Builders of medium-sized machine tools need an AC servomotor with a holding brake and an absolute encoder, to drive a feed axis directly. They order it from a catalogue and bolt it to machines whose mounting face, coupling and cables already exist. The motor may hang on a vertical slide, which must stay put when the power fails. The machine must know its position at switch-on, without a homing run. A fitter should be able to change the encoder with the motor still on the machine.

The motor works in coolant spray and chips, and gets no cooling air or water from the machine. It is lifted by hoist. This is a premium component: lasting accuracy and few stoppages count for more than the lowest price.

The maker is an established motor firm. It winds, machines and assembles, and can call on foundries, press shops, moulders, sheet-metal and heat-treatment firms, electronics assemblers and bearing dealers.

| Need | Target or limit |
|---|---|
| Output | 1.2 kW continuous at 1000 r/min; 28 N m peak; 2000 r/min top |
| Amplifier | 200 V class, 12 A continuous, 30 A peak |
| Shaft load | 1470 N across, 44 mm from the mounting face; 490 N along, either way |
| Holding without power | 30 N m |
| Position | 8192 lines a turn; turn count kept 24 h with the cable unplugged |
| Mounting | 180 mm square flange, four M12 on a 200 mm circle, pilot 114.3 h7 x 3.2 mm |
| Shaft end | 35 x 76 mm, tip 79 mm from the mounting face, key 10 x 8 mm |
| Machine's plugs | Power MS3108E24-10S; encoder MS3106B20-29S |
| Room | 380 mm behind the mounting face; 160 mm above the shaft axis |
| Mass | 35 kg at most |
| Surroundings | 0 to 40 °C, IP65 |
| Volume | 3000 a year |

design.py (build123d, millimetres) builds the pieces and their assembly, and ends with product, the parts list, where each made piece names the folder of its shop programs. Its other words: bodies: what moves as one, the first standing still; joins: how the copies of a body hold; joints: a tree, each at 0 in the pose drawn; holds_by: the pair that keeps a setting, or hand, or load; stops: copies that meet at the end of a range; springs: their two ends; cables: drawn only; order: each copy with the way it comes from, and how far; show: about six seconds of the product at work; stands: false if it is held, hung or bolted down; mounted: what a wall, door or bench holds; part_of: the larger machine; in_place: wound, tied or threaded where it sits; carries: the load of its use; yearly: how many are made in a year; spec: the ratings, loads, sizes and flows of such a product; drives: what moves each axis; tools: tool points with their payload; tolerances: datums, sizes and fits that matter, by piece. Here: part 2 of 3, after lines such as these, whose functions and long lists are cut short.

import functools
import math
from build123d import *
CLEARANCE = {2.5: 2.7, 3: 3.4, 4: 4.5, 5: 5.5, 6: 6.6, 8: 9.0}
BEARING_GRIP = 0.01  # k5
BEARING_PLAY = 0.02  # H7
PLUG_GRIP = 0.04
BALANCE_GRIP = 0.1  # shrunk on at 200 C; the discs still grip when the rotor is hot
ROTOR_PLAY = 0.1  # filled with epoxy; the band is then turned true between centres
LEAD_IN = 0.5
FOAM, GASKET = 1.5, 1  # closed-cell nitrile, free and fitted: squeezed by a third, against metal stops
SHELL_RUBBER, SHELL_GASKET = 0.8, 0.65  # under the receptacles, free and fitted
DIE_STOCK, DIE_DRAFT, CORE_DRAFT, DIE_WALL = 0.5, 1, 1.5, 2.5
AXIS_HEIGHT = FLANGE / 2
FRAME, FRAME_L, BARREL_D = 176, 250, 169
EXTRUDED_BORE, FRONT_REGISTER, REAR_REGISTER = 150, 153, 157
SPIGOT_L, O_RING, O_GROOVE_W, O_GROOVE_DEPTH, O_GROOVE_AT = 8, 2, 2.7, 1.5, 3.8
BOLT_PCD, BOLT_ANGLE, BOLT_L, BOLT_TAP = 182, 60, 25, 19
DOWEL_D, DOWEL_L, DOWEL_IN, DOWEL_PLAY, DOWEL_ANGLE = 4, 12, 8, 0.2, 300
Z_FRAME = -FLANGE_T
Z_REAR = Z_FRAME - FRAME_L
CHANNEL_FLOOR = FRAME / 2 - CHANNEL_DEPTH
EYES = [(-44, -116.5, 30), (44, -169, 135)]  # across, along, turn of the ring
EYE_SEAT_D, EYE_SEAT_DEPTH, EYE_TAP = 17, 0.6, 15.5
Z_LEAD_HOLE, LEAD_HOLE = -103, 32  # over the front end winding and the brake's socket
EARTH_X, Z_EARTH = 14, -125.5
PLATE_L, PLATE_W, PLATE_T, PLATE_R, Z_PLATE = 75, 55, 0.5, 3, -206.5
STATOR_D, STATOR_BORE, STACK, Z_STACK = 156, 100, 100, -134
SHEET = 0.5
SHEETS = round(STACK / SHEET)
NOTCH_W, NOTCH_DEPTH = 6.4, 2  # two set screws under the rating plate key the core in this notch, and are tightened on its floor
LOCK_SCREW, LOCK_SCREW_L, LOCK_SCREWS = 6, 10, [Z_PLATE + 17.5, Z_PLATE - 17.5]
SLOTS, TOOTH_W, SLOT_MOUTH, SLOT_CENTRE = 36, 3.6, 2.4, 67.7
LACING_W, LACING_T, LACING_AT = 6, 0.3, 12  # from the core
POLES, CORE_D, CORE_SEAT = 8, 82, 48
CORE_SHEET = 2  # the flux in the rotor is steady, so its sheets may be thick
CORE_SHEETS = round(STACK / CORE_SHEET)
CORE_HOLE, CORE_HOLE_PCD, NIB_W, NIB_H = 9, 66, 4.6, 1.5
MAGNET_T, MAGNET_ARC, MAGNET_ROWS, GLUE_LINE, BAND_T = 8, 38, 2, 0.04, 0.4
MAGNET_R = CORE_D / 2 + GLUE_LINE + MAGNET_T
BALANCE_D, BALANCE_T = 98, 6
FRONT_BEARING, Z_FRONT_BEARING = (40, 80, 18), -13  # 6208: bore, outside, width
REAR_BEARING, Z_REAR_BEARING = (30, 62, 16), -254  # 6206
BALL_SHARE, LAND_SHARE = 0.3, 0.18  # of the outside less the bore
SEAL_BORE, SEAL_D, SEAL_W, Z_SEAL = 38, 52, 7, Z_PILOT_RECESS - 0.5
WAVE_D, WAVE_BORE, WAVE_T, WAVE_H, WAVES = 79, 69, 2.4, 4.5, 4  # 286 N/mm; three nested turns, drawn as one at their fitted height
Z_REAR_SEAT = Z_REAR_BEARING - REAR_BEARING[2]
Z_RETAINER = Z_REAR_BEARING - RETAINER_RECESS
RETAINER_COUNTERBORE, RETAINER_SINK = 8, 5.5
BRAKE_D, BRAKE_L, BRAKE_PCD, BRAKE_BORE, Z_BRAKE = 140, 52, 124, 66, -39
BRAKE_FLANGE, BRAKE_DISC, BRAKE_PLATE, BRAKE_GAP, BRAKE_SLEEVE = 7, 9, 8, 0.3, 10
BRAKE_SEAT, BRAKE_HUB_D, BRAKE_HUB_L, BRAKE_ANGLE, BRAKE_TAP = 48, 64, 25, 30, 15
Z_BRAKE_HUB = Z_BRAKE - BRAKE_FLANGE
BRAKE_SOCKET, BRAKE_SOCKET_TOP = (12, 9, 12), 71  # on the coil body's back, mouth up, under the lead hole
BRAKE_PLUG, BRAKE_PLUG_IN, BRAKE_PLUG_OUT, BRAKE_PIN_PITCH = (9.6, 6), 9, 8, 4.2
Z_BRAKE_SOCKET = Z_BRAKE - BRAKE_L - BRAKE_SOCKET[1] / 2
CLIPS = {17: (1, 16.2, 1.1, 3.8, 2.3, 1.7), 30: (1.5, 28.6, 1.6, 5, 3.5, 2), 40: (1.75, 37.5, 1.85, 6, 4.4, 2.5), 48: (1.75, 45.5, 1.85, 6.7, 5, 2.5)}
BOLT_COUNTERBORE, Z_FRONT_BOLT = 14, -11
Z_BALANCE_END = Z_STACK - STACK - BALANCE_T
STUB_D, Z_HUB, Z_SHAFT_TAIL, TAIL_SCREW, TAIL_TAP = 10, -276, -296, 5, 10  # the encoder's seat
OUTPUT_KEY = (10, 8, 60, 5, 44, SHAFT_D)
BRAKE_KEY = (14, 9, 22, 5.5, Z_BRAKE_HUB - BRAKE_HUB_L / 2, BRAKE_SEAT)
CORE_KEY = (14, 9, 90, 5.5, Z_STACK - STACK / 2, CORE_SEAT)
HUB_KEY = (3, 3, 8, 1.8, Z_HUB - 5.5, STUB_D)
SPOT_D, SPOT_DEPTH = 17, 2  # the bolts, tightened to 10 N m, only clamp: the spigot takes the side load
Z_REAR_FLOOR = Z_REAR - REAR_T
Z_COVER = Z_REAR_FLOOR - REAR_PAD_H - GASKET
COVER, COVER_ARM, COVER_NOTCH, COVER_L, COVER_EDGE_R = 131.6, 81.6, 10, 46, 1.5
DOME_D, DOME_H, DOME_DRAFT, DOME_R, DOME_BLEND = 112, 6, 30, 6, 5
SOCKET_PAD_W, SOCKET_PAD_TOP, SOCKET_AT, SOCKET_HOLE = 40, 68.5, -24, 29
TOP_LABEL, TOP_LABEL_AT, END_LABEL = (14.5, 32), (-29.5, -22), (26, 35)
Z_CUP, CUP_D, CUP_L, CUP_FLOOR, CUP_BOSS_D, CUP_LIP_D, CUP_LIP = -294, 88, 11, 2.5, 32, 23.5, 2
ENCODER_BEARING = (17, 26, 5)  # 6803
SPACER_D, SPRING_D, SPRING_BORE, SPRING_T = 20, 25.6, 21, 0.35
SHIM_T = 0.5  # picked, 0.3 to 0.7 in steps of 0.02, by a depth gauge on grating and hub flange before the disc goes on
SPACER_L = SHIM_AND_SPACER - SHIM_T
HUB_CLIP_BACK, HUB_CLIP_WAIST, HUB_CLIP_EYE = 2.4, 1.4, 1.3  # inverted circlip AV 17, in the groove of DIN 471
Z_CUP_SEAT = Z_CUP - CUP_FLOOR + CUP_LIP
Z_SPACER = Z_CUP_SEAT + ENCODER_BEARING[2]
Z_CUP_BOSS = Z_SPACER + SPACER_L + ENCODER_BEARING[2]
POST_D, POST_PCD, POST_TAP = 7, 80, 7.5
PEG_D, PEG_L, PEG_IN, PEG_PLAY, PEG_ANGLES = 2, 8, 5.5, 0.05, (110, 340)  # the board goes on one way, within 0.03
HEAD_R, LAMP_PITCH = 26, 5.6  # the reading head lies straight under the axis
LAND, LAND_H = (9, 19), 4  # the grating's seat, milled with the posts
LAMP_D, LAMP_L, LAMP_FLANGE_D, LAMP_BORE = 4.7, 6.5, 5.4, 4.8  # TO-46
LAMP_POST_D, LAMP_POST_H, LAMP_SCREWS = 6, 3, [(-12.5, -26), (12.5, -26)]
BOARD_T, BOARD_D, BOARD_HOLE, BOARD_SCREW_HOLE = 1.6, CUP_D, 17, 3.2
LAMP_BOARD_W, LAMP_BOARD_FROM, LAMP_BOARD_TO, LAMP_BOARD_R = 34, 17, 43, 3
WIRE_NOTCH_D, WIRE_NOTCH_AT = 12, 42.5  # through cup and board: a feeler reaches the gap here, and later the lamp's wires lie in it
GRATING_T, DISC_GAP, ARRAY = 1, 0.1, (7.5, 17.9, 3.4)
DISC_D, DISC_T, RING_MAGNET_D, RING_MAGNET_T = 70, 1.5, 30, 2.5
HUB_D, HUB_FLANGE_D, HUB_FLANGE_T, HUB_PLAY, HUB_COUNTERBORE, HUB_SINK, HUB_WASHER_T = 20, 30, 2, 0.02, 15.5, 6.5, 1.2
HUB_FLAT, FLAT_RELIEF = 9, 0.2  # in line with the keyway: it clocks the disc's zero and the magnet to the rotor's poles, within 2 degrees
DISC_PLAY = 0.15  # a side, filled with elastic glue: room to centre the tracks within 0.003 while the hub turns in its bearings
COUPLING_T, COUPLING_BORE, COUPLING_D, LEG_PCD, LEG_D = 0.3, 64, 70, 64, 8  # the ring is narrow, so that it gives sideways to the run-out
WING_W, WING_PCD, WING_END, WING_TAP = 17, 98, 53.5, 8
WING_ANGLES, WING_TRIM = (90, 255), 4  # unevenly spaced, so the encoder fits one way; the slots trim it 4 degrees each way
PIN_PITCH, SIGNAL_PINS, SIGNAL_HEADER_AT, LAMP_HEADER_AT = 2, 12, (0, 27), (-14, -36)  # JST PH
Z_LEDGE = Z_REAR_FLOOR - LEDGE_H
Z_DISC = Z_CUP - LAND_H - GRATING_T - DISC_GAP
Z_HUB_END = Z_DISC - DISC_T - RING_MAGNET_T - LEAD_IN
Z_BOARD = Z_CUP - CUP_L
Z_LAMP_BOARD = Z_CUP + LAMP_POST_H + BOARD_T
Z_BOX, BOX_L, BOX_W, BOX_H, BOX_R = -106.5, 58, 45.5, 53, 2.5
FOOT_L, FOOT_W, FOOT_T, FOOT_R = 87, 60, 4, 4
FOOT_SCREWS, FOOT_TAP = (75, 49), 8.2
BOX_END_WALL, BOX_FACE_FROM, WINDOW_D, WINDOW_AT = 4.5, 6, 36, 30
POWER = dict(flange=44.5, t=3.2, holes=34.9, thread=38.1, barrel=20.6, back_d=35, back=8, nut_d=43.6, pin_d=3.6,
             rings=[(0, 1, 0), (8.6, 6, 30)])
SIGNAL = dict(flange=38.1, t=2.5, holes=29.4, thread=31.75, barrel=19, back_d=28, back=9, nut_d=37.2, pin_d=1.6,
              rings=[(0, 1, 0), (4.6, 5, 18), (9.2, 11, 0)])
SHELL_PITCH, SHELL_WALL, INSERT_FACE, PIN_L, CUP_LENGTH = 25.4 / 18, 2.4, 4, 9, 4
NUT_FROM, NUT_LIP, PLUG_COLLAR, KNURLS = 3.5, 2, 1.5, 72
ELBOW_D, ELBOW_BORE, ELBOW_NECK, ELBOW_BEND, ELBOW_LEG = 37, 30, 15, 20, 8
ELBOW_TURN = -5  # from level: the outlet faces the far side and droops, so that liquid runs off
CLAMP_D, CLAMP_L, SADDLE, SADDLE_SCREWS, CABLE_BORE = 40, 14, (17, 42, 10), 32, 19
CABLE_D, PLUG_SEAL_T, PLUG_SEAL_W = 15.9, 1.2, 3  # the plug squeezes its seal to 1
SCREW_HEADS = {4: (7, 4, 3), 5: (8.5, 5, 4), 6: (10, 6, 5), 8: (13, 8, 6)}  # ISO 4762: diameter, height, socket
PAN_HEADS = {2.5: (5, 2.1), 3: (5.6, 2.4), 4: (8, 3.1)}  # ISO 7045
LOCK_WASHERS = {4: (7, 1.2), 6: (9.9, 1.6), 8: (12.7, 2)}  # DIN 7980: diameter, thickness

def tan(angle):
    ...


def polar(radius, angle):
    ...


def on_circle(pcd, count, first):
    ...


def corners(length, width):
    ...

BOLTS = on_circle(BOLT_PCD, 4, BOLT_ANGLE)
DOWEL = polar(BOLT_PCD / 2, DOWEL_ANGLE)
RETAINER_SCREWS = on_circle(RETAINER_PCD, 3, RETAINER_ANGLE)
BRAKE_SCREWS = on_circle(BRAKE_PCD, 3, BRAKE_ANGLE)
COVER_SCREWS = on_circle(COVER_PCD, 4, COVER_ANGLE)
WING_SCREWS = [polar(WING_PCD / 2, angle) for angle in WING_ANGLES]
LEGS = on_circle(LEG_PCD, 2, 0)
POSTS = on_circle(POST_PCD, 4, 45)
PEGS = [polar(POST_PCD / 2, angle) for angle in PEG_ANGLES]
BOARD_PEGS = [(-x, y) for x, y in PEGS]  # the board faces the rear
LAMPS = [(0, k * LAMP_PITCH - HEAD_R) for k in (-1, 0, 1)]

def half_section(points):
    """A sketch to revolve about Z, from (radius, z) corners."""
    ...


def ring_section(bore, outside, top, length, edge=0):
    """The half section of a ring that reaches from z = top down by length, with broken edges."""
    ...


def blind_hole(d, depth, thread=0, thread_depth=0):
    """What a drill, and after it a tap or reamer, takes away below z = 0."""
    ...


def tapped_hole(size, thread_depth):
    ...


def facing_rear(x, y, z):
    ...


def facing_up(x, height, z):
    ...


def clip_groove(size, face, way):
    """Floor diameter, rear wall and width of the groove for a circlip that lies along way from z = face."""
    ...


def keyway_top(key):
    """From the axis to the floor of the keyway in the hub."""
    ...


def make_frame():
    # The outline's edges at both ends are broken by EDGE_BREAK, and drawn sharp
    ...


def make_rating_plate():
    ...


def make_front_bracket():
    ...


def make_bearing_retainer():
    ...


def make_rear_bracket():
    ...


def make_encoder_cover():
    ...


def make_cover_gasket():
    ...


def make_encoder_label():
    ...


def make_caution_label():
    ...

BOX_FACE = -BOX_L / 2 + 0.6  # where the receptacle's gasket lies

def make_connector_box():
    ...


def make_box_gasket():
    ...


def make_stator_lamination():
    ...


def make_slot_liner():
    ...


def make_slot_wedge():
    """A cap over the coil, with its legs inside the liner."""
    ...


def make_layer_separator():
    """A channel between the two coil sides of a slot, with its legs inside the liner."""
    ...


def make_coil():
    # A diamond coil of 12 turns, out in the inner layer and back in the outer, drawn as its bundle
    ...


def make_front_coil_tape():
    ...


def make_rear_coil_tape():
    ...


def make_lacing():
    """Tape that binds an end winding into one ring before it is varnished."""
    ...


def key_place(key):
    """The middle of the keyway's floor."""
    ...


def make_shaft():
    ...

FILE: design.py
def make_rotor_lamination():
    with BuildPart() as lamination:
        with BuildSketch():
            Circle(CORE_D / 2)
            with PolarLocations(CORE_D / 2, POLES, 180 / POLES):
                RectangleRounded(2 * NIB_H, NIB_W, 0.4)  # these place the magnets
            with PolarLocations(CORE_HOLE_PCD / 2, POLES, 180 / POLES):
                Circle(CORE_HOLE / 2, mode=Mode.SUBTRACT)
            Circle(CORE_SEAT / 2, mode=Mode.SUBTRACT)
            Rectangle(CORE_KEY[0] + 0.04, keyway_top(CORE_KEY), align=(Align.CENTER, Align.MIN), mode=Mode.SUBTRACT)
        extrude(amount=CORE_SHEET)
    return lamination.part


def make_magnet():
    with BuildPart() as magnet:
        section = ring_section(CORE_D + 2 * GLUE_LINE, 2 * MAGNET_R, 0, STACK / MAGNET_ROWS, LEAD_IN)
        revolve(section.rotate(Axis.Z, -MAGNET_ARC / 2), Axis.Z, MAGNET_ARC)
    return magnet.part


def ring(bore, outside, length, edge=0, top=0):
    """A plain ring from z = top down."""
    with BuildPart() as plain:
        revolve(ring_section(bore, outside, top, length, edge), Axis.Z)
    return plain.part


def make_rotor_band():
    return ring(2 * MAGNET_R, 2 * (MAGNET_R + BAND_T), STACK)


BALANCE_BORE = CORE_SEAT - ROTOR_PLAY - BALANCE_GRIP


def make_balance_disc():
    with BuildPart() as disc:
        with BuildSketch():
            Circle(BALANCE_D / 2)
            Circle(BALANCE_BORE / 2, mode=Mode.SUBTRACT)
        extrude(amount=-BALANCE_T)
        chamfer(disc.edges().filter_by(GeomType.CIRCLE), LEAD_IN)
    return disc.part


# ================================================================ encoder
CUP_BOSS_H, LEG_H, CUP_SEAT_D = Z_CUP_BOSS - Z_CUP, Z_LEDGE - COUPLING_T - Z_CUP, ENCODER_BEARING[1] + BEARING_PLAY
CUP_BORE = [(CUP_SEAT_D / 2 + LEAD_IN, CUP_BOSS_H), (CUP_SEAT_D / 2, CUP_BOSS_H - LEAD_IN), (CUP_SEAT_D / 2, Z_CUP_SEAT - Z_CUP),
            (CUP_LIP_D / 2, Z_CUP_SEAT - Z_CUP), (CUP_LIP_D / 2, -CUP_FLOOR)]


@functools.cache
def encoder_frame_casting():
    """A cup with the board's posts and the grating's land inside, and bearing boss, legs and lamp posts in front; the die parts at the rim."""
    s, rim, lean = DIE_STOCK, -CUP_L - DIE_STOCK, 2 * tan(CORE_DRAFT)
    top, seat = CUP_BOSS_H + s, Z_CUP_SEAT - Z_CUP + s
    with BuildPart() as casting:
        revolve(half_section([
            (CUP_LIP_D / 2 - s, -CUP_FLOOR), (CUP_LIP_D / 2 - s - 0.2, seat), (CUP_SEAT_D / 2 - s - 0.5, seat, 0.8), (CUP_SEAT_D / 2 - s, top),
            (CUP_BOSS_D / 2, top), (CUP_BOSS_D / 2 + top * tan(CORE_DRAFT), 0, 1), (CUP_D / 2 - CUP_L * tan(CORE_DRAFT), 0, 2), (CUP_D / 2, rim),
            (CUP_D / 2 - DIE_WALL, rim), (CUP_D / 2 - DIE_WALL - CUP_L * lean, -CUP_FLOOR, 1)]), Axis.Z)
        with BuildSketch(Plane.XY.offset(-CUP_FLOOR + 0.5)):
            with Locations(*POSTS, *PEGS):
                Circle(POST_D / 2 + 0.2)
        extrude(amount=rim + CUP_FLOOR - 0.5, taper=2 * CORE_DRAFT)
        with BuildSketch(Plane.XY.offset(-CUP_FLOOR)):
            with Locations((0, -HEAD_R)):
                RectangleRounded(*LAND, 1)
        extrude(amount=CUP_FLOOR - LAND_H - s, taper=2 * CORE_DRAFT)
        for places, d, height in ((LAMP_SCREWS, LAMP_POST_D, LAMP_POST_H), (LEGS, LEG_D, LEG_H + s)):
            with BuildSketch():
                with Locations(*places):
                    Circle(d / 2)
            extrude(amount=height, taper=2 * CORE_DRAFT)
    return casting.part


def wire_notch():
    with BuildSketch() as notch:
        with Locations((0, -WIRE_NOTCH_AT - WIRE_NOTCH_D / 2)):
            SlotCenterToCenter(WIRE_NOTCH_D, WIRE_NOTCH_D, rotation=90)
    return notch.sketch


def make_encoder_frame():
    with BuildPart() as cup:
        add(encoder_frame_casting())
        boss, wall = CUP_BOSS_D / 2 + 4, CUP_D / 2 + 1
        revolve(half_section([*CUP_BORE, (CUP_LIP_D / 2, -CUP_L), (wall, -CUP_L), (wall, LEG_H), (boss, LEG_H), (boss, CUP_BOSS_H)]),
                Axis.Z, mode=Mode.INTERSECT)
        with Locations((0, -HEAD_R, -LAND_H)):
            Box(LAND[0] + 1, LAND[1] + 1, 1, align=(Align.CENTER, Align.CENTER, Align.MAX), mode=Mode.SUBTRACT)
        extrude(wire_notch(), amount=CUP_L + 1, both=True, mode=Mode.SUBTRACT)
        for places, d in ((LAMPS, LAMP_BORE), (LAMP_SCREWS, 2.5), (LEGS, 3)):
            with Locations(*places):
                Hole(d / 2)
        with Locations(*[facing_rear(x, y, -CUP_L) for x, y in POSTS]):
            add(tapped_hole(3, POST_TAP), mode=Mode.SUBTRACT)
        with Locations(*[facing_rear(x, y, -CUP_L) for x, y in PEGS]):
            add(blind_hole(PEG_D, PEG_IN + 1), mode=Mode.SUBTRACT)
    return cup.part


def make_encoder_coupling():
    """A flat ring that is screwed to the encoder at two eyes, and to the bracket at two slotted wings between them."""
    with BuildPart() as coupling:
        with BuildSketch() as leaf:
            Circle(COUPLING_D / 2)
            for angle in WING_ANGLES:
                Rectangle(WING_END + 1, WING_W, rotation=angle, align=(Align.MIN, Align.CENTER))
            Circle(WING_END, mode=Mode.INTERSECT)
            Circle(COUPLING_BORE / 2, mode=Mode.SUBTRACT)
            with Locations(*LEGS):
                Circle(LEG_D / 2 + 1)
            fillet([v for v in leaf.vertices() if abs(v.Y) > 1], 2)
            with Locations(*LEGS):
                Circle(CLEARANCE[3] / 2, mode=Mode.SUBTRACT)
            for angle in WING_ANGLES:
                SlotArc(Edge.make_circle(WING_PCD / 2, start_angle=angle - WING_TRIM, end_angle=angle + WING_TRIM), CLEARANCE[4], mode=Mode.SUBTRACT)
        extrude(amount=COUPLING_T)
    return coupling.part


HUB_L, HUB_SHOULDER, HUB_DISC_SEAT = Z_HUB - Z_HUB_END, Z_CUP_SEAT - SHIM_T - Z_HUB, Z_DISC - Z_HUB
HUB_JOURNAL, HUB_GROOVE = ENCODER_BEARING[0] + BEARING_GRIP, clip_groove(ENCODER_BEARING[0], Z_CUP_BOSS - Z_HUB, 1)
HUB_REAR = [(HUB_D / 2 - LEAD_IN, -HUB_L), (HUB_D / 2, -HUB_L + LEAD_IN), (HUB_D / 2, HUB_DISC_SEAT), (HUB_FLANGE_D / 2, HUB_DISC_SEAT)]
HUB_POCKET = [(HUB_COUNTERBORE / 2, -HUB_L), (HUB_COUNTERBORE / 2, HUB_SINK - HUB_L), (STUB_D / 2, HUB_SINK - HUB_L)]
HUB_MOUTH = [(STUB_D / 2 + LEAD_IN, 0), (STUB_D / 2, -LEAD_IN)]


def hub_front(stock=0):
    """(radius, z) from the face that bears on the shaft to the rim of the disc's flange."""
    r, flange = HUB_JOURNAL / 2 + stock, HUB_DISC_SEAT + HUB_FLANGE_T
    return [(r - LEAD_IN - stock, 0), (r, -LEAD_IN - stock), (r, HUB_SHOULDER), (SPACER_D / 2, HUB_SHOULDER), (SPACER_D / 2, flange),
            (HUB_FLANGE_D / 2, flange)]


def make_encoder_hub():
    """The encoder's spindle. Its steel grows with heat almost as the glass and the ferrite on it do."""
    floor, wall, width = HUB_GROOVE
    with BuildPart() as hub:
        revolve(half_section([*HUB_MOUTH[::-1], *hub_front(), *HUB_REAR[::-1], *HUB_POCKET]), Axis.Z)
        revolve(ring_section(floor, HUB_D, wall + width, width), Axis.Z, mode=Mode.SUBTRACT)
        with BuildSketch():
            Rectangle(HUB_KEY[0], keyway_top(HUB_KEY), align=(Align.CENTER, Align.MIN))
        extrude(amount=-HUB_L, mode=Mode.SUBTRACT)
        with Locations((0, HUB_FLAT, HUB_DISC_SEAT + FLAT_RELIEF)):
            Box(HUB_FLANGE_D, HUB_D, HUB_L, align=(Align.CENTER, Align.MIN, Align.MAX), mode=Mode.SUBTRACT)
    return hub.part


def make_encoder_shim():
    return ring(ENCODER_BEARING[0] + 0.05, SPACER_D, SHIM_T)


def make_encoder_spacer():
    return ring(ENCODER_BEARING[0] + 0.05, SPACER_D, SPACER_L, top=SPACER_L)


def ring_on_hub(outside, thickness):
    """A ring whose bore has the hub's flat."""
    with BuildSketch() as bore:
        Circle(HUB_D / 2 + DISC_PLAY)
        with Locations((0, HUB_FLAT + DISC_PLAY)):
            Rectangle(HUB_D, HUB_D, align=(Align.CENTER, Align.MIN), mode=Mode.SUBTRACT)
    with BuildPart() as plate:
        with BuildSketch():
            Circle(outside / 2)
            add(bore.sketch, mode=Mode.SUBTRACT)
        extrude(amount=-thickness)
    return plate.part


def make_code_disc():
    """Its chrome side lies on the hub's flange and faces the grating, so its thickness doesn't count in the gap."""
    return ring_on_hub(DISC_D, DISC_T)


def make_turn_count_magnet():
    return ring_on_hub(RING_MAGNET_D, RING_MAGNET_T)


def make_encoder_board():
    with BuildPart() as board:
        with BuildSketch():
            Circle(BOARD_D / 2)
            Circle(BOARD_HOLE / 2, mode=Mode.SUBTRACT)
            with Locations(*POSTS):
                Circle(BOARD_SCREW_HOLE / 2, mode=Mode.SUBTRACT)
            with Locations(*BOARD_PEGS):
                Circle((PEG_D + PEG_PLAY) / 2, mode=Mode.SUBTRACT)
            add(wire_notch(), mode=Mode.SUBTRACT)
        extrude(amount=BOARD_T)
    return board.part


def make_lamp():
    """A point source behind a glass lens, in a TO-46 can; its two leads are left off."""
    r, rise = LAMP_D / 2, 1.2
    with BuildPart() as lamp:
        with BuildSketch(Plane.XZ):
            with BuildLine():
                Polyline((0, LAMP_L), (0, 0), (LAMP_FLANGE_D / 2, 0), (LAMP_FLANGE_D / 2, 0.3), (r, 0.3), (r, LAMP_L - rise), (r - 0.2, LAMP_L - rise))
                TangentArc((0, LAMP_L), (r - 0.2, LAMP_L - rise), tangent=(1, 0))
            make_face()
        revolve(axis=Axis.Z)
    return lamp.part


def make_lamp_board():
    with BuildPart() as board:
        with BuildSketch():
            with Locations((0, -LAMP_BOARD_FROM)):
                RectangleRounded(LAMP_BOARD_W, LAMP_BOARD_TO, LAMP_BOARD_R, align=(Align.CENTER, Align.MAX))
            Circle(LAMP_BOARD_TO, mode=Mode.INTERSECT)
            with Locations(*LAMP_SCREWS):
                Circle(CLEARANCE[2.5] / 2, mode=Mode.SUBTRACT)
        extrude(amount=BOARD_T)
    return board.part


def make_photodiode_array():
    with BuildPart() as array:
        Box(*ARRAY, align=(Align.CENTER, Align.CENTER, Align.MAX))
    return array.part


def make_grating():
    """Set true to the bearing bore under a microscope, within 0.005, and glued on its land."""
    with BuildPart() as grating:
        Box(*ARRAY[:2], GRATING_T, align=(Align.CENTER, Align.CENTER, Align.MAX))
    return grating.part


def header(pins):
    """A JST PH header that stands on z = 0, open at the top, with a keying slot."""
    length = (pins - 1) * PIN_PITCH + 3.9
    with BuildPart() as socket:
        Box(length, 4.5, 6, align=(Align.CENTER, Align.CENTER, Align.MIN))
        with BuildSketch(Plane.XY.offset(1.5)):
            Rectangle(length - 1, 3.5)
            Rectangle(length - 3.9, 3, align=(Align.CENTER, Align.MIN))
        extrude(amount=6, mode=Mode.SUBTRACT)
    return socket.part


def housing(pins):
    """The plug for that header."""
    length = (pins - 1) * PIN_PITCH + 3.9
    with BuildPart() as plug:
        with BuildSketch(Plane.XY.offset(1.5)):
            Rectangle(length - 1.1, 3.5 + PLUG_GRIP)
            Rectangle(length - 4, 2.25, align=(Align.CENTER, Align.MIN))
        extrude(amount=4.5)
        with Locations((0, 0, 6)):
            Box(length, 4.5, 2, align=(Align.CENTER, Align.CENTER, Align.MIN))
    return plug.part


def make_signal_header():
    return header(SIGNAL_PINS)


def make_signal_housing():
    return housing(SIGNAL_PINS)


def make_lamp_header():
    return header(2)


def make_lamp_housing():
    return housing(2)


# ================================================================ brake
def make_brake_body():
    """Mounting flange, three sleeves and the body that holds the coil and the springs."""
    coil_face = BRAKE_FLANGE + BRAKE_DISC + BRAKE_PLATE + BRAKE_GAP
    with BuildPart() as body:
        revolve(ring_section(BRAKE_BORE, BRAKE_D, 0, BRAKE_FLANGE, LEAD_IN), Axis.Z)
        with BuildSketch(Plane.XY.offset(-BRAKE_FLANGE)):
            with Locations(*BRAKE_SCREWS):
                Circle(BRAKE_SLEEVE / 2)
        extrude(amount=BRAKE_FLANGE - coil_face)
        revolve(ring_section(BRAKE_BORE, BRAKE_D, -coil_face, BRAKE_L - coil_face, 1), Axis.Z)
        with Locations(*BRAKE_SCREWS):
            Hole(CLEARANCE[6] / 2)
    return body.part


def make_brake_armature():
    with BuildPart() as armature:
        revolve(ring_section(BRAKE_BORE, BRAKE_D - 1, -BRAKE_FLANGE - BRAKE_DISC, BRAKE_PLATE), Axis.Z)
        with Locations(*BRAKE_SCREWS):
            Hole(BRAKE_SLEEVE / 2 + 0.1)  # it slides on the sleeves
    return armature.part


def make_brake_disc():
    with BuildPart() as disc:
        revolve(ring_section(BRAKE_SEAT + 0.02, BRAKE_HUB_D, -BRAKE_FLANGE, BRAKE_HUB_L, LEAD_IN), Axis.Z)
        revolve(ring_section(BRAKE_HUB_D - 2, BRAKE_PCD - BRAKE_SLEEVE - 2, -BRAKE_FLANGE, BRAKE_DISC), Axis.Z)
        with BuildSketch():
            Rectangle(BRAKE_KEY[0], keyway_top(BRAKE_KEY), align=(Align.CENTER, Align.MIN))
        extrude(amount=-BRAKE_L, mode=Mode.SUBTRACT)
    return disc.part


def make_brake_socket():
    """Open at z = 0, with a keying slot."""
    with BuildPart() as socket:
        Box(*BRAKE_SOCKET, align=(Align.CENTER, Align.CENTER, Align.MAX))
        with BuildSketch():
            Rectangle(*BRAKE_PLUG)
            Rectangle(2.2, BRAKE_PLUG[1] / 2 + 0.9, align=(Align.CENTER, Align.MIN))
        extrude(amount=-BRAKE_PLUG_IN, mode=Mode.SUBTRACT)
    return socket.part


def make_brake_plug():
    with BuildPart() as plug:
        with BuildSketch():
            Rectangle(BRAKE_PLUG[0] + PLUG_GRIP, BRAKE_PLUG[1] - 0.1)
            Rectangle(2, BRAKE_PLUG[1] / 2 + 0.8, align=(Align.CENTER, Align.MIN))
        extrude(amount=LEAD_IN - BRAKE_PLUG_IN)
        chamfer(plug.edges().group_by(Axis.Z)[0], 0.3)
        Box(BRAKE_SOCKET[0] - 1, BRAKE_SOCKET[1] - 1, BRAKE_PLUG_OUT, align=(Align.CENTER, Align.CENTER, Align.MIN))
    return plug.part


# ================================================================ bearings and seals
def ring_edge(width):
    return 0.6 if width > 10 else 0.3


def inner_ring(bore, outside, width):
    with BuildPart() as inner:
        revolve(ring_section(bore, bore + 2 * LAND_SHARE * (outside - bore), 0, width, ring_edge(width)), Axis.Z)
        with Locations((0, 0, -width / 2)):
            Torus((bore + outside) / 4, BALL_SHARE * (outside - bore) / 2 + 0.03, mode=Mode.SUBTRACT)
    return inner.part


def outer_ring(bore, outside, width):
    # With its two seals; the row of balls in its cage is drawn as one ring
    land, lip = outside - 2 * LAND_SHARE * (outside - bore), bore + 2 * LAND_SHARE * (outside - bore) + 0.1
    with BuildPart() as outer:
        revolve(ring_section(land, outside, 0, width, ring_edge(width)), Axis.Z)
        for z in (-0.05 * width, -0.89 * width):
            revolve(ring_section(lip, land + 1, z, 0.06 * width), Axis.Z)
        with Locations((0, 0, -width / 2)):
            Torus((bore + outside) / 4, BALL_SHARE * (outside - bore) / 2)
    return outer.part


def make_front_bearing_inner():
    return inner_ring(*FRONT_BEARING)


def make_front_bearing_outer():
    return outer_ring(*FRONT_BEARING)


def make_rear_bearing_inner():
    return inner_ring(*REAR_BEARING)


def make_rear_bearing_outer():
    return outer_ring(*REAR_BEARING)


def make_encoder_bearing_inner():
    return inner_ring(*ENCODER_BEARING)


def make_encoder_bearing_outer():
    return outer_ring(*ENCODER_BEARING)


def wave_spring(bore, outside, thickness, fitted, waves):
    def wave(radius):
        height = (fitted - thickness) / 2
        points = [(*polar(radius, 30 * k / waves), height + polar(height, 30 * k)[0]) for k in range(12 * waves)]
        return Edge.make_spline(points, periodic=True)

    with BuildPart() as washer:
        extrude(Face.make_surface_from_curves(wave(bore / 2), wave(outside / 2)), amount=thickness, dir=(0, 0, 1))
    return washer.part


def make_wave_washer():
    return wave_spring(WAVE_BORE, WAVE_D, WAVE_T, WAVE_H, WAVES)


def make_encoder_spring():
    return wave_spring(SPRING_BORE, SPRING_D, SPRING_T, SPACER_L, 3)


def make_shaft_seal():
    """Its open side and sprung lip face the shaft end, where oil and coolant are; grease lies between that lip and the second."""
    r, h, w = SEAL_BORE / 2, (SEAL_D - SEAL_BORE) / 2, SEAL_W
    case = [(0.93, 0), (1, 0.1), (1, 0.9), (0.93, 1), (0.76, 1), (0.72, 0.95), (0.72, 0.28)]
    lips = [(0.3, 0.28), (0.25, 0.42), (0.3, 0.56), (0.42, 0.62), (0.42, 0.8), (0.3, 0.95), (0.23, 0.95), (0, 0.72), (0.2, 0.28),
            (0, 0.08), (0.05, 0.02), (0.18, 0.08), (0.24, 0)]
    with BuildPart() as seal:
        revolve(half_section([(r + a * h, (b - 1) * w) for a, b in case + lips]), Axis.Z)
    return seal.part


def o_ring(register):
    with BuildPart() as seal:
        Torus(register / 2 - O_GROOVE_DEPTH + O_RING / 2, O_RING / 2)
    return seal.part


def make_front_o_ring():
    return o_ring(FRONT_REGISTER)


def make_rear_o_ring():
    return o_ring(REAR_REGISTER)


def make_lead_bush():
    with BuildPart() as bush:
        revolve(ring_section(LEAD_HOLE - 4, LEAD_HOLE + 4, 2, 2, 0.4), Axis.Z)
        revolve(ring_section(LEAD_HOLE - 4, LEAD_HOLE + 0.3, 1, 13, 0.4), Axis.Z)
    return bush.part


# ================================================================ connectors: z = 0 is the back of the flange
def contacts(shell):
    return [p for radius, count, first in shell["rings"] for p in on_circle(2 * radius, count, first)]


def shell_bore(shell):
    return shell["thread"] - 2 * SHELL_WALL


def shell_mouth(shell):
    return shell["t"] + shell["barrel"]


def shell_flange(shell, hole):
    with BuildSketch() as flange:
        RectangleRounded(shell["flange"], shell["flange"], 4)
        Circle(hole / 2, mode=Mode.SUBTRACT)
        with GridLocations(shell["holes"], shell["holes"], 2, 2):
            Circle(CLEARANCE[3] / 2, mode=Mode.SUBTRACT)
    return flange.sketch


def insert_rib(shell):
    """The rib of the insert, which sits in a groove of the shell."""
    return ring_section(shell["back_d"] - 4, shell["back_d"] - 2, -1, 2)


def receptacle(shell):
    back_bore = shell["back_d"] - 3
    with BuildPart() as body:
        extrude(shell_flange(shell, back_bore), amount=shell["t"])
        revolve(ring_section(shell_bore(shell), shell["thread"], shell_mouth(shell), shell["barrel"] + 1, LEAD_IN), Axis.Z)
        revolve(ring_section(back_bore, shell["back_d"], 1, shell["back"] + 1, 0.3), Axis.Z)
        revolve(insert_rib(shell), Axis.Z, mode=Mode.SUBTRACT)
    return body.part


def pin_insert(shell):
    with BuildPart() as insert:
        revolve(ring_section(0, shell["back_d"] - 3, INSERT_FACE, INSERT_FACE + shell["back"]), Axis.Z)
        revolve(insert_rib(shell), Axis.Z)
        with BuildSketch(Plane.XY.offset(-shell["back"] - CUP_LENGTH)):
            with Locations(*contacts(shell)):
                Circle(shell["pin_d"] / 2)
        extrude(amount=CUP_LENGTH + shell["back"] + INSERT_FACE + PIN_L)
    return insert.part


def shell_gasket(shell):
    with BuildPart() as gasket:
        extrude(shell_flange(shell, shell["back_d"] + 0.2), amount=-SHELL_RUBBER)
    return gasket.part


def plug_barrel(shell, tail):
    """The half section of a plug's barrel, which ends tail beyond its coupling nut."""
    nose, mouth = shell_bore(shell) / 2 - 0.1, shell_mouth(shell)
    collar, neck, end = shell["thread"] / 2 - 0.4, shell["back_d"] / 2 - 0.2, mouth + PLUG_COLLAR + NUT_LIP + tail
    return half_section([(nose - 1.3, INSERT_FACE + 1), (nose - LEAD_IN, INSERT_FACE + 1), (nose, INSERT_FACE + 1.5), (nose, mouth),
                         (collar, mouth), (collar, mouth + PLUG_COLLAR), (neck, mouth + PLUG_COLLAR), (neck, end), (nose - 1.3, end)])


def socket_insert(shell):
    top = shell_mouth(shell) + PLUG_COLLAR + NUT_LIP
    with BuildPart() as insert:
        revolve(ring_section(0, shell_bore(shell) - 2.8, top, top - INSERT_FACE - 1), Axis.Z)
        with Locations(*[(x, y, top) for x, y in contacts(shell)]):
            CounterBoreHole(shell["pin_d"] / 2 + 0.02, shell["pin_d"] / 2 + 0.8, 6)
    return insert.part


def coupling_nut(shell):
    start, lip = shell["t"] + NUT_FROM, shell_mouth(shell) + PLUG_COLLAR
    r, bore, end = shell["nut_d"] / 2, shell["thread"] / 2, lip + NUT_LIP
    with BuildPart() as nut:
        revolve(half_section([(bore, start), (r - 1, start), (r - 0.5, start + 0.5), (r - 0.5, start + 3.5), (r, start + 4),
                              (r, end - 1), (r - 1, end), (shell["back_d"] / 2, end), (shell["back_d"] / 2, lip), (bore, lip)]), Axis.Z)
        with BuildSketch(Plane.XY.offset(start + 3)):
            with PolarLocations(r, KNURLS):
                Rectangle(0.6, 0.6, rotation=45)
        extrude(amount=10, mode=Mode.SUBTRACT)
        with BuildSketch(Plane.XY.offset(end - 2.5)):  # three flats, each leaving a lug for a locking wire
            with PolarLocations(r, 3, 70), Locations((0, 5), (0, -5)):
                Rectangle(3.4, 7)
        extrude(amount=3, mode=Mode.SUBTRACT)
    return nut.part


def make_power_receptacle():
    return receptacle(POWER)


def make_power_pins():
    return pin_insert(POWER)


def make_power_gasket():
    return shell_gasket(POWER)


def make_power_sockets():
    return socket_insert(POWER)


def make_power_nut():
    return coupling_nut(POWER)


def make_plug_seal():
    """Between the two inserts, and under the nose of the plug's barrel."""
    outside = POWER["back_d"] - 3
    return ring(outside - 2 * PLUG_SEAL_W, outside, PLUG_SEAL_T, top=INSERT_FACE + (1 + PLUG_SEAL_T) / 2)


ELBOW_START = shell_mouth(POWER) + PLUG_COLLAR + NUT_LIP + 0.5

ELBOW_OUTLET = Plane((ELBOW_BEND, 0, ELBOW_START + ELBOW_NECK + ELBOW_BEND), x_dir=(0, 0, 1), z_dir=(1, 0, 0))


def make_cable_bush():
    """The saddle squeezes it on the machine's cable; its flange lies on the clamp's face."""
    length = CLAMP_L + SADDLE[2]
    with BuildPart() as bush:
        revolve(ring_section(CABLE_D, CABLE_BORE + 0.3, 1, length + 1, 0.4), Axis.Z)
        revolve(ring_section(CABLE_D, CABLE_BORE + 4, 2, 2, 0.4), Axis.Z)
    return bush.part


def make_elbow_plug():
    """Barrel, elbow and cable clamp; the cable would leave along +X."""
    start, bend, outlet = ELBOW_START, ELBOW_START + ELBOW_NECK, ELBOW_OUTLET
    with BuildPart() as plug:
        revolve(plug_barrel(POWER, 1.5), Axis.Z)
        with BuildSketch(Plane.XY.offset(start)):
            RegularPolygon(POWER["nut_d"] / 2, 8, rotation=22.5)
            Circle(ELBOW_BORE / 2, mode=Mode.SUBTRACT)
        extrude(amount=7)
        with BuildSketch(Plane.XY.offset(bend)) as tube:
            Circle(ELBOW_D / 2)
            Circle(ELBOW_BORE / 2, mode=Mode.SUBTRACT)
        extrude(amount=start + 7 - bend)
        revolve(tube.sketch, Axis((ELBOW_BEND, 0, bend), (0, 1, 0)), 90)
        revolve(outlet * ring_section(ELBOW_BORE, ELBOW_D, ELBOW_LEG, ELBOW_LEG), outlet.location.z_axis)
        revolve(outlet * ring_section(CABLE_BORE, CLAMP_D, ELBOW_LEG + CLAMP_L, CLAMP_L, 1), outlet.location.z_axis)
        with BuildSketch(outlet.offset(ELBOW_LEG + CLAMP_L)):
            RectangleRounded(SADDLE[0] - 6, SADDLE[1], 1.5)
            Circle(CABLE_BORE / 2 + 3)
            Circle(CABLE_BORE / 2, mode=Mode.SUBTRACT)
        extrude(amount=SADDLE[2])
        with BuildSketch(Plane.XY.offset(bend + ELBOW_BEND)):  # the two screws of the saddle
            with Locations((ELBOW_BEND + ELBOW_LEG + CLAMP_L + SADDLE[2] / 2, 0)), GridLocations(0, SADDLE_SCREWS, 1, 2):
                Circle(3.3)
        extrude(amount=SADDLE[0] / 2, both=True)
    return plug.part


def make_signal_receptacle():
    return receptacle(SIGNAL)


def make_signal_pins():
    return pin_insert(SIGNAL)


def make_signal_gasket():
    return shell_gasket(SIGNAL)


def make_signal_sockets():
    return socket_insert(SIGNAL)


def make_signal_nut():
    return coupling_nut(SIGNAL)


def make_signal_plug():
    with BuildPart() as plug:
        revolve(plug_barrel(SIGNAL, 3), Axis.Z)
    return plug.part


# ================================================================ fasteners
def shank(size, length):
    tip = 0.12 * size
    return half_section([(0, 0), (size / 2, 0), (size / 2, tip - length), (size / 2 - tip, -length), (0, -length)])


def cap_screw(size, length):
    d, height, socket = SCREW_HEADS[size]
    with BuildPart() as screw:
        revolve(shank(size, length), Axis.Z)
        Cylinder(d / 2, height, align=(Align.CENTER, Align.CENTER, Align.MIN))
        chamfer(screw.edges().group_by(Axis.Z)[-1], height / 10)
        with BuildSketch(Plane.XY.offset(height)):
            RegularPolygon(socket / 2, 6, major_radius=False)
        extrude(amount=-0.55 * height, mode=Mode.SUBTRACT)
    return screw.part


def pan_screw(size, length):
    d, height = PAN_HEADS[size]
    with BuildPart() as screw:
        revolve(shank(size, length), Axis.Z)
        Cylinder(d / 2, height, align=(Align.CENTER, Align.CENTER, Align.MIN))
        fillet(screw.edges().group_by(Axis.Z)[-1], 0.55 * height)
        with BuildSketch(Plane.XY.offset(height)):
            Rectangle(d / 2, size / 5)
            Rectangle(size / 5, d / 2)
        extrude(amount=-0.6 * height, mode=Mode.SUBTRACT)
    return screw.part


def lock_washer(size):
    d, thickness = LOCK_WASHERS[size]
    with BuildPart() as washer:
        revolve(ring_section(size + 0.1, d, thickness, thickness), Axis.Z, 352)
    return washer.part


def parallel_key(key):
    width, height, length = key[:3]
    with BuildPart() as bar:
        with BuildSketch():
            SlotOverall(length, width, rotation=90)
        extrude(amount=height)
        chamfer(bar.edges().filter_by(Axis.Z, reverse=True), 0.05 * width)
    return bar.part


def circlip(shaft):
    thickness, floor, _, lug, back, hole = CLIPS[shaft]
    inner, gap, eye = floor / 2, 2.2 * hole, 2 * hole
    with BuildPart() as clip:
        with BuildSketch():
            with Locations((0, 0.2 * back)):
                Circle(inner + 0.8 * back)
            with Locations((0, -0.6 * inner)):
                Rectangle(gap + 2 * eye, inner, align=(Align.CENTER, Align.MAX))
            Circle(inner + lug, mode=Mode.INTERSECT)
            Circle(inner, mode=Mode.SUBTRACT)
            Rectangle(gap, shaft, align=(Align.CENTER, Align.MAX), mode=Mode.SUBTRACT)
            with Locations((0, -inner - lug / 2 + 0.5)), GridLocations(gap + eye, 0, 2, 1):
                Circle(eye / 4, mode=Mode.SUBTRACT)
        extrude(amount=thickness)
    return clip.part


def make_hub_circlip():
    """Its lugs point inward, so it bears on the slim bearing's inner ring and turns clear of the outer one."""
    thickness, floor, *_ = CLIPS[ENCODER_BEARING[0]]
    inner, offset = floor / 2, (HUB_CLIP_BACK - HUB_CLIP_WAIST) / 2
    gap, lug = 2.2 * HUB_CLIP_EYE, 2 * HUB_CLIP_EYE
    with BuildPart() as clip:
        with BuildSketch():
            Circle(inner + HUB_CLIP_BACK)
            with Locations((0, -offset)):
                Circle(inner + offset, mode=Mode.SUBTRACT)
            Rectangle(gap + 2 * lug, floor, align=(Align.CENTER, Align.MAX))
            Circle(inner + HUB_CLIP_BACK, mode=Mode.INTERSECT)
            Circle(inner, mode=Mode.SUBTRACT)
            Rectangle(gap, floor, align=(Align.CENTER, Align.MAX), mode=Mode.SUBTRACT)
            eye_y = math.sqrt((inner + HUB_CLIP_BACK / 2) ** 2 - ((gap + lug) / 2) ** 2)
            with Locations((0, -eye_y)), GridLocations(gap + lug, 0, 2, 1):
                Circle(HUB_CLIP_EYE / 2, mode=Mode.SUBTRACT)
        extrude(amount=thickness)
    return clip.part


def make_core_screw():
    with BuildPart() as screw:
        revolve(shank(LOCK_SCREW, LOCK_SCREW_L), Axis.Z)
        with BuildSketch():
            RegularPolygon(LOCK_SCREW / 4, 6, major_radius=False)
        extrude(amount=-3.5, mode=Mode.SUBTRACT)
    return screw.part


def make_dowel():
    return ring(0, DOWEL_D, DOWEL_L, 0.3, top=DOWEL_L)


def make_board_dowel():
    return ring(0, PEG_D, PEG_L, 0.3, top=PEG_L)


def make_hub_washer():
    return ring(5.3, 15, HUB_WASHER_T, top=HUB_WASHER_T)


WING_WASHER_T = 0.8


def make_wing_washer():
    return ring(4.3, 9, WING_WASHER_T, top=WING_WASHER_T)


def make_eyebolt():
    """JIS B 1168, M8."""
    outside, inside, height, collar, thread = 32.6, 20, 33.3, 16, 13
    with BuildPart() as eyebolt:
        revolve(half_section([(0, 0), (collar / 2, 0), (collar / 2, 3.5, 1), (collar / 4, 6.5), (0, 6.5)]), Axis.Z)
        with Locations((0, 0, height - outside / 2)):
            Torus((outside + inside) / 4, (outside - inside) / 4, rotation=(90, 0, 0))
        revolve(shank(8, thread), Axis.Z)
    return eyebolt.part


LUG_T, LUG_W, LUG_L, LUG_BARREL, LUG_BORE, LUG_CRIMP = 1.6, 8, 14, 4.2, 2.6, 7


def make_earth_lug():
    with BuildPart() as lug:
        with BuildSketch():
            Circle(LUG_W / 2)
            Rectangle(LUG_L - LUG_CRIMP + 1, LUG_BARREL - 0.6, align=(Align.MIN, Align.CENTER))
            Circle(4.3 / 2, mode=Mode.SUBTRACT)
        extrude(amount=LUG_T)
        with BuildSketch(Plane.YZ.offset(LUG_L)):
            with Locations((0, LUG_BARREL / 2 + 0.05)):
                Circle(LUG_BARREL / 2)
                Circle(LUG_BORE / 2, mode=Mode.SUBTRACT)
        extrude(amount=-LUG_CRIMP)
    return lug.part


# ================================================================ where things are
MOTOR = Plane((0, 0, AXIS_HEIGHT), x_dir=(0, 1, 0), z_dir=(1, 0, 0)).location


def at(z, x=0, y=0, turn=0):
    return MOTOR * Location((x, y, z), (0, 0, turn))


def rear(z, x=0, y=0):
    return MOTOR * facing_rear(x, y, z)


def top(z, height, x=0):
    return MOTOR * facing_up(x, height, z)


BOX = Location((Z_BOX, 0, AXIS_HEIGHT + CHANNEL_FLOOR + GASKET))
POWER_AT = BOX * Plane((BOX_FACE - SHELL_GASKET, 0, WINDOW_AT), x_dir=(0, 1, 0), z_dir=(-1, 0, 0)).location
SIGNAL_AT = top(Z_COVER + SOCKET_AT, SOCKET_PAD_TOP + SHELL_GASKET)
SHELL_SQUEEZE = Pos(0, 0, (SHELL_RUBBER - SHELL_GASKET) / 2)
ELBOW = POWER_AT * Rotation(0, 0, -ELBOW_TURN)
BRAKE_SOCKET_AT = top(Z_BRAKE_SOCKET, BRAKE_SOCKET_TOP)
BOARD = rear(Z_BOARD)
LAMP = rear(Z_LAMP_BOARD)
SIGNAL_HEADER = BOARD * Location((*SIGNAL_HEADER_AT, BOARD_T))
LAMP_HEADER = BOARD * Location((*LAMP_HEADER_AT, BOARD_T))
LUG = top(Z_EARTH, CHANNEL_FLOOR, EARTH_X) * Rotation(0, 0, 180)
COVER_SIDE = at(Z_COVER, y=COVER / 2) * Rotation(-DIE_DRAFT, 0, 0)
Z_MIDDLE = Z_STACK - STACK / 2
Z_COVER_SCREW = Z_COVER - COVER_L
Z_REAR_BOLT = Z_REAR_FLOOR + SPOT_DEPTH
SLOT_ANGLES = [360 * k / SLOTS for k in range(SLOTS)]

if __name__ == "__main__":
    stator_sheet, rotor_sheet, magnet = make_stator_lamination(), make_rotor_lamination(), make_magnet()
    liner, wedge, separator, coil = make_slot_liner(), make_slot_wedge(), make_layer_separator(), make_coil()
    front_tape, rear_tape, lacing = make_front_coil_tape(), make_rear_coil_tape(), make_lacing()
    small_inner, small_outer, lamp, board_dowel = make_encoder_bearing_inner(), make_encoder_bearing_outer(), make_lamp(), make_board_dowel()
    wing_screw, wing_washer, large_clip = cap_screw(4, 8), make_wing_washer(), circlip(BRAKE_SEAT)
    balance_disc, dowel, eyebolt = make_balance_disc(), make_dowel(), make_eyebolt()
    bolt, bolt_washer, cover_screw, cover_washer = cap_screw(8, BOLT_L), lock_washer(8), cap_screw(4, 55), lock_washer(4)
    retainer_screw, brake_screw, brake_washer = cap_screw(4, 25), cap_screw(6, 65), lock_washer(6)
    box_screw, board_screw = pan_screw(4, 12), pan_screw(3, 8)
    lamp_screw, core_screw = pan_screw(2.5, 6), make_core_screw()
    assembly = Compound(children=[
        at(Z_FRAME) * make_frame(),  # Frame-1
        at(0) * make_front_bracket(),  # Front bracket-1
        at(Z_REAR) * make_rear_bracket(),  # Rear bracket-1
        at(Z_COVER) * make_encoder_cover(),  # Encoder cover-1
        BOX * make_connector_box(),  # Connector box-1
        *[at(Z_STACK - SHEET * (k + 1)) * stator_sheet for k in range(SHEETS)],  # Stator lamination
        *[at(Z_MIDDLE, turn=a) * liner for a in SLOT_ANGLES],  # Slot liner
        *[at(Z_MIDDLE, turn=a) * coil for a in SLOT_ANGLES],  # Coil
        *[at(Z_MIDDLE, turn=a) * wedge for a in SLOT_ANGLES],  # Slot wedge
        *[at(Z_MIDDLE, turn=a) * separator for a in SLOT_ANGLES],  # Layer separator
        *[at(Z_MIDDLE, turn=a) * front_tape for a in SLOT_ANGLES],  # Front coil tape
        *[at(Z_MIDDLE, turn=a) * rear_tape for a in SLOT_ANGLES],  # Rear coil tape
        *[at(Z_MIDDLE + way * (STACK / 2 + LACING_AT)) * lacing for way in (1, -1)],  # Lacing
        *[top(z, STATOR_D / 2 - NOTCH_DEPTH + LOCK_SCREW_L) * core_screw for z in LOCK_SCREWS],  # Core screw
        at(0) * make_shaft(),  # Shaft-1
        *[at(Z_STACK - CORE_SHEET * (k + 1)) * rotor_sheet for k in range(CORE_SHEETS)],  # Rotor lamination
        *[at(z) * balance_disc for z in (Z_STACK + BALANCE_T, Z_STACK - STACK)],  # Balance disc
        *[at(Z_STACK - STACK * row / MAGNET_ROWS, turn=360 * k / POLES) * magnet for row in range(MAGNET_ROWS) for k in range(POLES)],  # Magnet
        at(Z_STACK) * make_rotor_band(),  # Rotor band-1
        MOTOR * key_place(OUTPUT_KEY) * parallel_key(OUTPUT_KEY),  # Output key-1
        MOTOR * key_place(BRAKE_KEY) * parallel_key(BRAKE_KEY),  # Brake key-1
        MOTOR * key_place(CORE_KEY) * parallel_key(CORE_KEY),  # Core key-1
        MOTOR * key_place(HUB_KEY) * parallel_key(HUB_KEY),  # Hub key-1
        at(Z_FRONT_BEARING) * make_front_bearing_inner(),  # Front bearing inner-1
        at(Z_FRONT_BEARING) * make_front_bearing_outer(),  # Front bearing outer-1
        at(Z_REAR_BEARING) * make_rear_bearing_inner(),  # Rear bearing inner-1
        at(Z_REAR_BEARING) * make_rear_bearing_outer(),  # Rear bearing outer-1
        at(Z_FRONT_BEARING) * circlip(FRONT_BEARING[0]),  # Bearing circlip-1
        at(Z_BRAKE_HUB) * large_clip,  # Brake circlip-1
        rear(Z_BALANCE_END) * large_clip,  # Rotor circlip-1
        rear(Z_REAR_SEAT) * circlip(REAR_BEARING[0]),  # Rear bearing circlip-1
        at(Z_RETAINER) * make_bearing_retainer(),  # Bearing retainer-1
        *[rear(Z_REAR_FLOOR + RETAINER_SINK, x, y) * cover_washer for x, y in RETAINER_SCREWS],  # Retainer washer
        *[rear(Z_REAR_FLOOR + RETAINER_SINK - LOCK_WASHERS[4][1], x, y) * retainer_screw for x, y in RETAINER_SCREWS],  # Retainer screw
        at(Z_FRONT_BEARING) * make_wave_washer(),  # Wave washer-1
        at(Z_SEAL) * make_shaft_seal(),  # Shaft seal-1
        at(Z_FRAME - O_GROOVE_AT) * make_front_o_ring(),  # Front O-ring-1
        at(Z_REAR + O_GROOVE_AT) * make_rear_o_ring(),  # Rear O-ring-1
        at(Z_BRAKE) * make_brake_body(),  # Brake body-1
        at(Z_BRAKE) * make_brake_armature(),  # Brake armature-1
        at(Z_BRAKE) * make_brake_disc(),  # Brake disc-1
        BRAKE_SOCKET_AT * make_brake_socket(),  # Brake socket-1
        BRAKE_SOCKET_AT * make_brake_plug(),  # Brake plug-1
        *[rear(Z_BRAKE - BRAKE_L, x, y) * brake_washer for x, y in BRAKE_SCREWS],  # Brake washer
        *[rear(Z_BRAKE - BRAKE_L - LOCK_WASHERS[6][1], x, y) * brake_screw for x, y in BRAKE_SCREWS],  # Brake screw
        *[at(z, *DOWEL) * dowel for z in (Z_FRAME - DOWEL_IN, Z_REAR + DOWEL_IN - DOWEL_L)],  # Dowel
        *[at(Z_FRONT_BOLT, x, y) * bolt_washer for x, y in BOLTS],  # Bolt washer
        *[rear(Z_REAR_BOLT, x, y) * bolt_washer for x, y in BOLTS],  # Bolt washer
        *[at(Z_FRONT_BOLT + LOCK_WASHERS[8][1], x, y) * bolt for x, y in BOLTS],  # Bracket bolt
        *[rear(Z_REAR_BOLT - LOCK_WASHERS[8][1], x, y) * bolt for x, y in BOLTS],  # Bracket bolt
        at(Z_CUP) * make_encoder_frame(),  # Encoder frame-1
        at(Z_LEDGE - COUPLING_T) * make_encoder_coupling(),  # Encoder coupling-1
        *[at(Z_LEDGE, x, y) * board_screw for x, y in LEGS],  # Coupling screw
        *[rear(Z_LEDGE - COUPLING_T, x, y) * wing_washer for x, y in WING_SCREWS],  # Wing washer
        *[rear(Z_LEDGE - COUPLING_T - WING_WASHER_T, x, y) * wing_screw for x, y in WING_SCREWS],  # Wing screw
        LAMP * make_lamp_board(),  # Lamp board-1
        *[LAMP * Pos(x, y, BOARD_T) * lamp for x, y in LAMPS],  # Lamp
        *[at(Z_LAMP_BOARD, x, y) * lamp_screw for x, y in LAMP_SCREWS],  # Lamp board screw
        *[at(z) * small_inner for z in (Z_SPACER, Z_CUP_BOSS)],  # Encoder bearing inner
        *[at(z) * small_outer for z in (Z_SPACER, Z_CUP_BOSS)],  # Encoder bearing outer
        at(Z_SPACER) * make_encoder_spacer(),  # Encoder spacer-1
        at(Z_SPACER) * make_encoder_spring(),  # Encoder spring-1
        at(Z_CUP_BOSS) * make_hub_circlip(),  # Hub circlip-1
        at(Z_CUP_SEAT) * make_encoder_shim(),  # Encoder shim-1
        at(Z_HUB) * make_encoder_hub(),  # Encoder hub-1
        at(Z_CUP - LAND_H, y=-HEAD_R) * make_grating(),  # Grating-1
        at(Z_DISC) * make_code_disc(),  # Code disc-1
        at(Z_DISC - DISC_T) * make_turn_count_magnet(),  # Turn-count magnet-1
        rear(Z_HUB_END + HUB_SINK) * make_hub_washer(),  # Hub washer-1
        rear(Z_HUB_END + HUB_SINK - HUB_WASHER_T) * cap_screw(TAIL_SCREW, 10),  # Hub screw-1
        *[rear(Z_BOARD + PEG_IN, x, y) * board_dowel for x, y in PEGS],  # Board dowel
        BOARD * make_encoder_board(),  # Encoder board-1
        BOARD * Pos(0, -HEAD_R, 0) * make_photodiode_array(),  # Photodiode array-1
        SIGNAL_HEADER * make_signal_header(),  # Signal header-1
        SIGNAL_HEADER * make_signal_housing(),  # Signal housing-1
        LAMP_HEADER * make_lamp_header(),  # Lamp header-1
        LAMP_HEADER * make_lamp_housing(),  # Lamp housing-1
        *[BOARD * Pos(x, y, BOARD_T) * board_screw for x, y in POSTS],  # Board screw
        at(Z_COVER - (FOAM - GASKET) / 2) * make_cover_gasket(),  # Cover gasket-1
        *[rear(Z_COVER_SCREW, x, y) * cover_washer for x, y in COVER_SCREWS],  # Cover washer
        *[rear(Z_COVER_SCREW - LOCK_WASHERS[4][1], x, y) * cover_screw for x, y in COVER_SCREWS],  # Cover screw
        SIGNAL_AT * SHELL_SQUEEZE * make_signal_gasket(),  # Signal gasket-1
        SIGNAL_AT * make_signal_receptacle(),  # Signal receptacle-1
        SIGNAL_AT * make_signal_pins(),  # Signal pins-1
        *[SIGNAL_AT * Pos(x, y, SIGNAL["t"]) * board_screw for x, y in corners(SIGNAL["holes"], SIGNAL["holes"])],  # Signal screw
        SIGNAL_AT * make_signal_plug(),  # Signal plug-1
        SIGNAL_AT * make_signal_sockets(),  # Signal sockets-1
        SIGNAL_AT * make_signal_nut(),  # Signal nut-1
        top(Z_LEAD_HOLE, CHANNEL_FLOOR) * make_lead_bush(),  # Lead bush-1
        LUG * make_earth_lug(),  # Earth lug-1
        LUG * Pos(0, 0, LUG_T) * cover_washer,  # Earth washer-1
        LUG * Pos(0, 0, LUG_T + LOCK_WASHERS[4][1]) * box_screw,  # Earth screw-1
        BOX * Pos(0, 0, -(FOAM + GASKET) / 2) * make_box_gasket(),  # Box gasket-1
        *[BOX * Pos(x, y, FOOT_T) * box_screw for x, y in corners(*FOOT_SCREWS)],  # Box screw
        POWER_AT * SHELL_SQUEEZE * make_power_gasket(),  # Power gasket-1
        POWER_AT * make_power_receptacle(),  # Power receptacle-1
        POWER_AT * make_power_pins(),  # Power pins-1
        *[POWER_AT * Pos(x, y, POWER["t"]) * board_screw for x, y in corners(POWER["holes"], POWER["holes"])],  # Power screw
        POWER_AT * make_plug_seal(),  # Plug seal-1
        ELBOW * make_elbow_plug(),  # Elbow plug-1
        ELBOW * ELBOW_OUTLET.offset(ELBOW_LEG + CLAMP_L + SADDLE[2]).location * make_cable_bush(),  # Cable bush-1
        POWER_AT * make_power_sockets(),  # Power sockets-1
        POWER_AT * make_power_nut(),  # Power nut-1
        *[top(z, FRAME / 2 - EYE_SEAT_DEPTH, x) * Rotation(0, 0, turn - 90) * eyebolt for x, z, turn in EYES],  # Eyebolt
        top(Z_PLATE, CHANNEL_FLOOR) * make_rating_plate(),  # Rating plate-1
        COVER_SIDE * facing_up(TOP_LABEL_AT[0], 0, TOP_LABEL_AT[1]) * make_encoder_label(),  # Encoder label-1
        rear(Z_COVER - COVER_L - DOME_H) * make_caution_label(),  # Caution label-1
    ])


# ================================================================ the product
def copies(piece, count, first=1):
    return [f"{piece}-{k}" for k in range(first, first + count)]


def point(place, x=0, y=0, z=0):
    return [round(v, 2) for v in (place * Pos(x, y, z)).position]


def made(folder, material, finish, **more):
    return {"folder": folder, "material": material, "finish": finish, **more}


def bought(name, material, finish, grams, **more):
    return {"bought": name, "material": material, "finish": finish, "grams": grams, **more}


def thread(male, d, pitch, start, end):
    return [{"male": male, "d": d, "pitch": round(pitch, 3), "from": [0, 0, start], "to": [0, 0, end]}]


def shell_thread(shell, male):
    return thread(male, shell["thread"], SHELL_PITCH, shell["t"] + NUT_FROM, shell_mouth(shell))


def put(names, way, travel):
    return {"put": [names] if isinstance(names, str) else names, "from": way, "travel": travel}


def cable(d, finish, *stations):
    return {"d": d, "finish": finish, "through": [["stator", list(where), list(way)] for where, way in stations]}


FRONT, BACK, UP, DOWN, NEAR, FAR = [1, 0, 0], [-1, 0, 0], [0, 0, 1], [0, 0, -1], [0, -1, 0], [0, 1, 0]
LOOP_AT, LOOP_R, HAIRPIN_R, HAIRPIN_L = (10, 26), 12, 4.5, 55  # slack in the box and under the cover
PAINT, BLACK_STEEL, OLIVE = "#23263a paint", "blackened steel", "#2f3a3c paint"
STATOR_SHEETS, ROTOR_SHEETS = copies("Stator lamination", SHEETS), copies("Rotor lamination", CORE_SHEETS)
LINERS, COILS, WEDGES = copies("Slot liner", SLOTS), copies("Coil", SLOTS), copies("Slot wedge", SLOTS)
SEPARATORS, FRONT_TAPES, REAR_TAPES = copies("Layer separator", SLOTS), copies("Front coil tape", SLOTS), copies("Rear coil tape", SLOTS)
MAGNETS = copies("Magnet", POLES * MAGNET_ROWS)
BRAKE = "spring-applied holding brake 35 N m, 90 V DC, 36 W, built-in type, bore 48 with keyway 14, 140 x 52, with 2-pin socket"
COIL_TAPE, SMALL_BEARING = "glass-cloth insulating tape 0.15 mm, class F", "ball bearing 6803-2Z P5, 17 x 26 x 5"
LARGE_CLIP = "shaft circlip DIN 471 48 x 1.75, groove 45.5 x 1.85"
POWER_RECEPTACLE, POWER_PLUG = "sealed receptacle MS3102E24-10P, 7 pins, 46 A", "sealed elbow plug MS3108E24-10S with cable clamp, IP67"
SIGNAL_RECEPTACLE, SIGNAL_PLUG = "receptacle MS3102A20-29P, 17 pins, 13 A", "plug MS3106B20-29S"
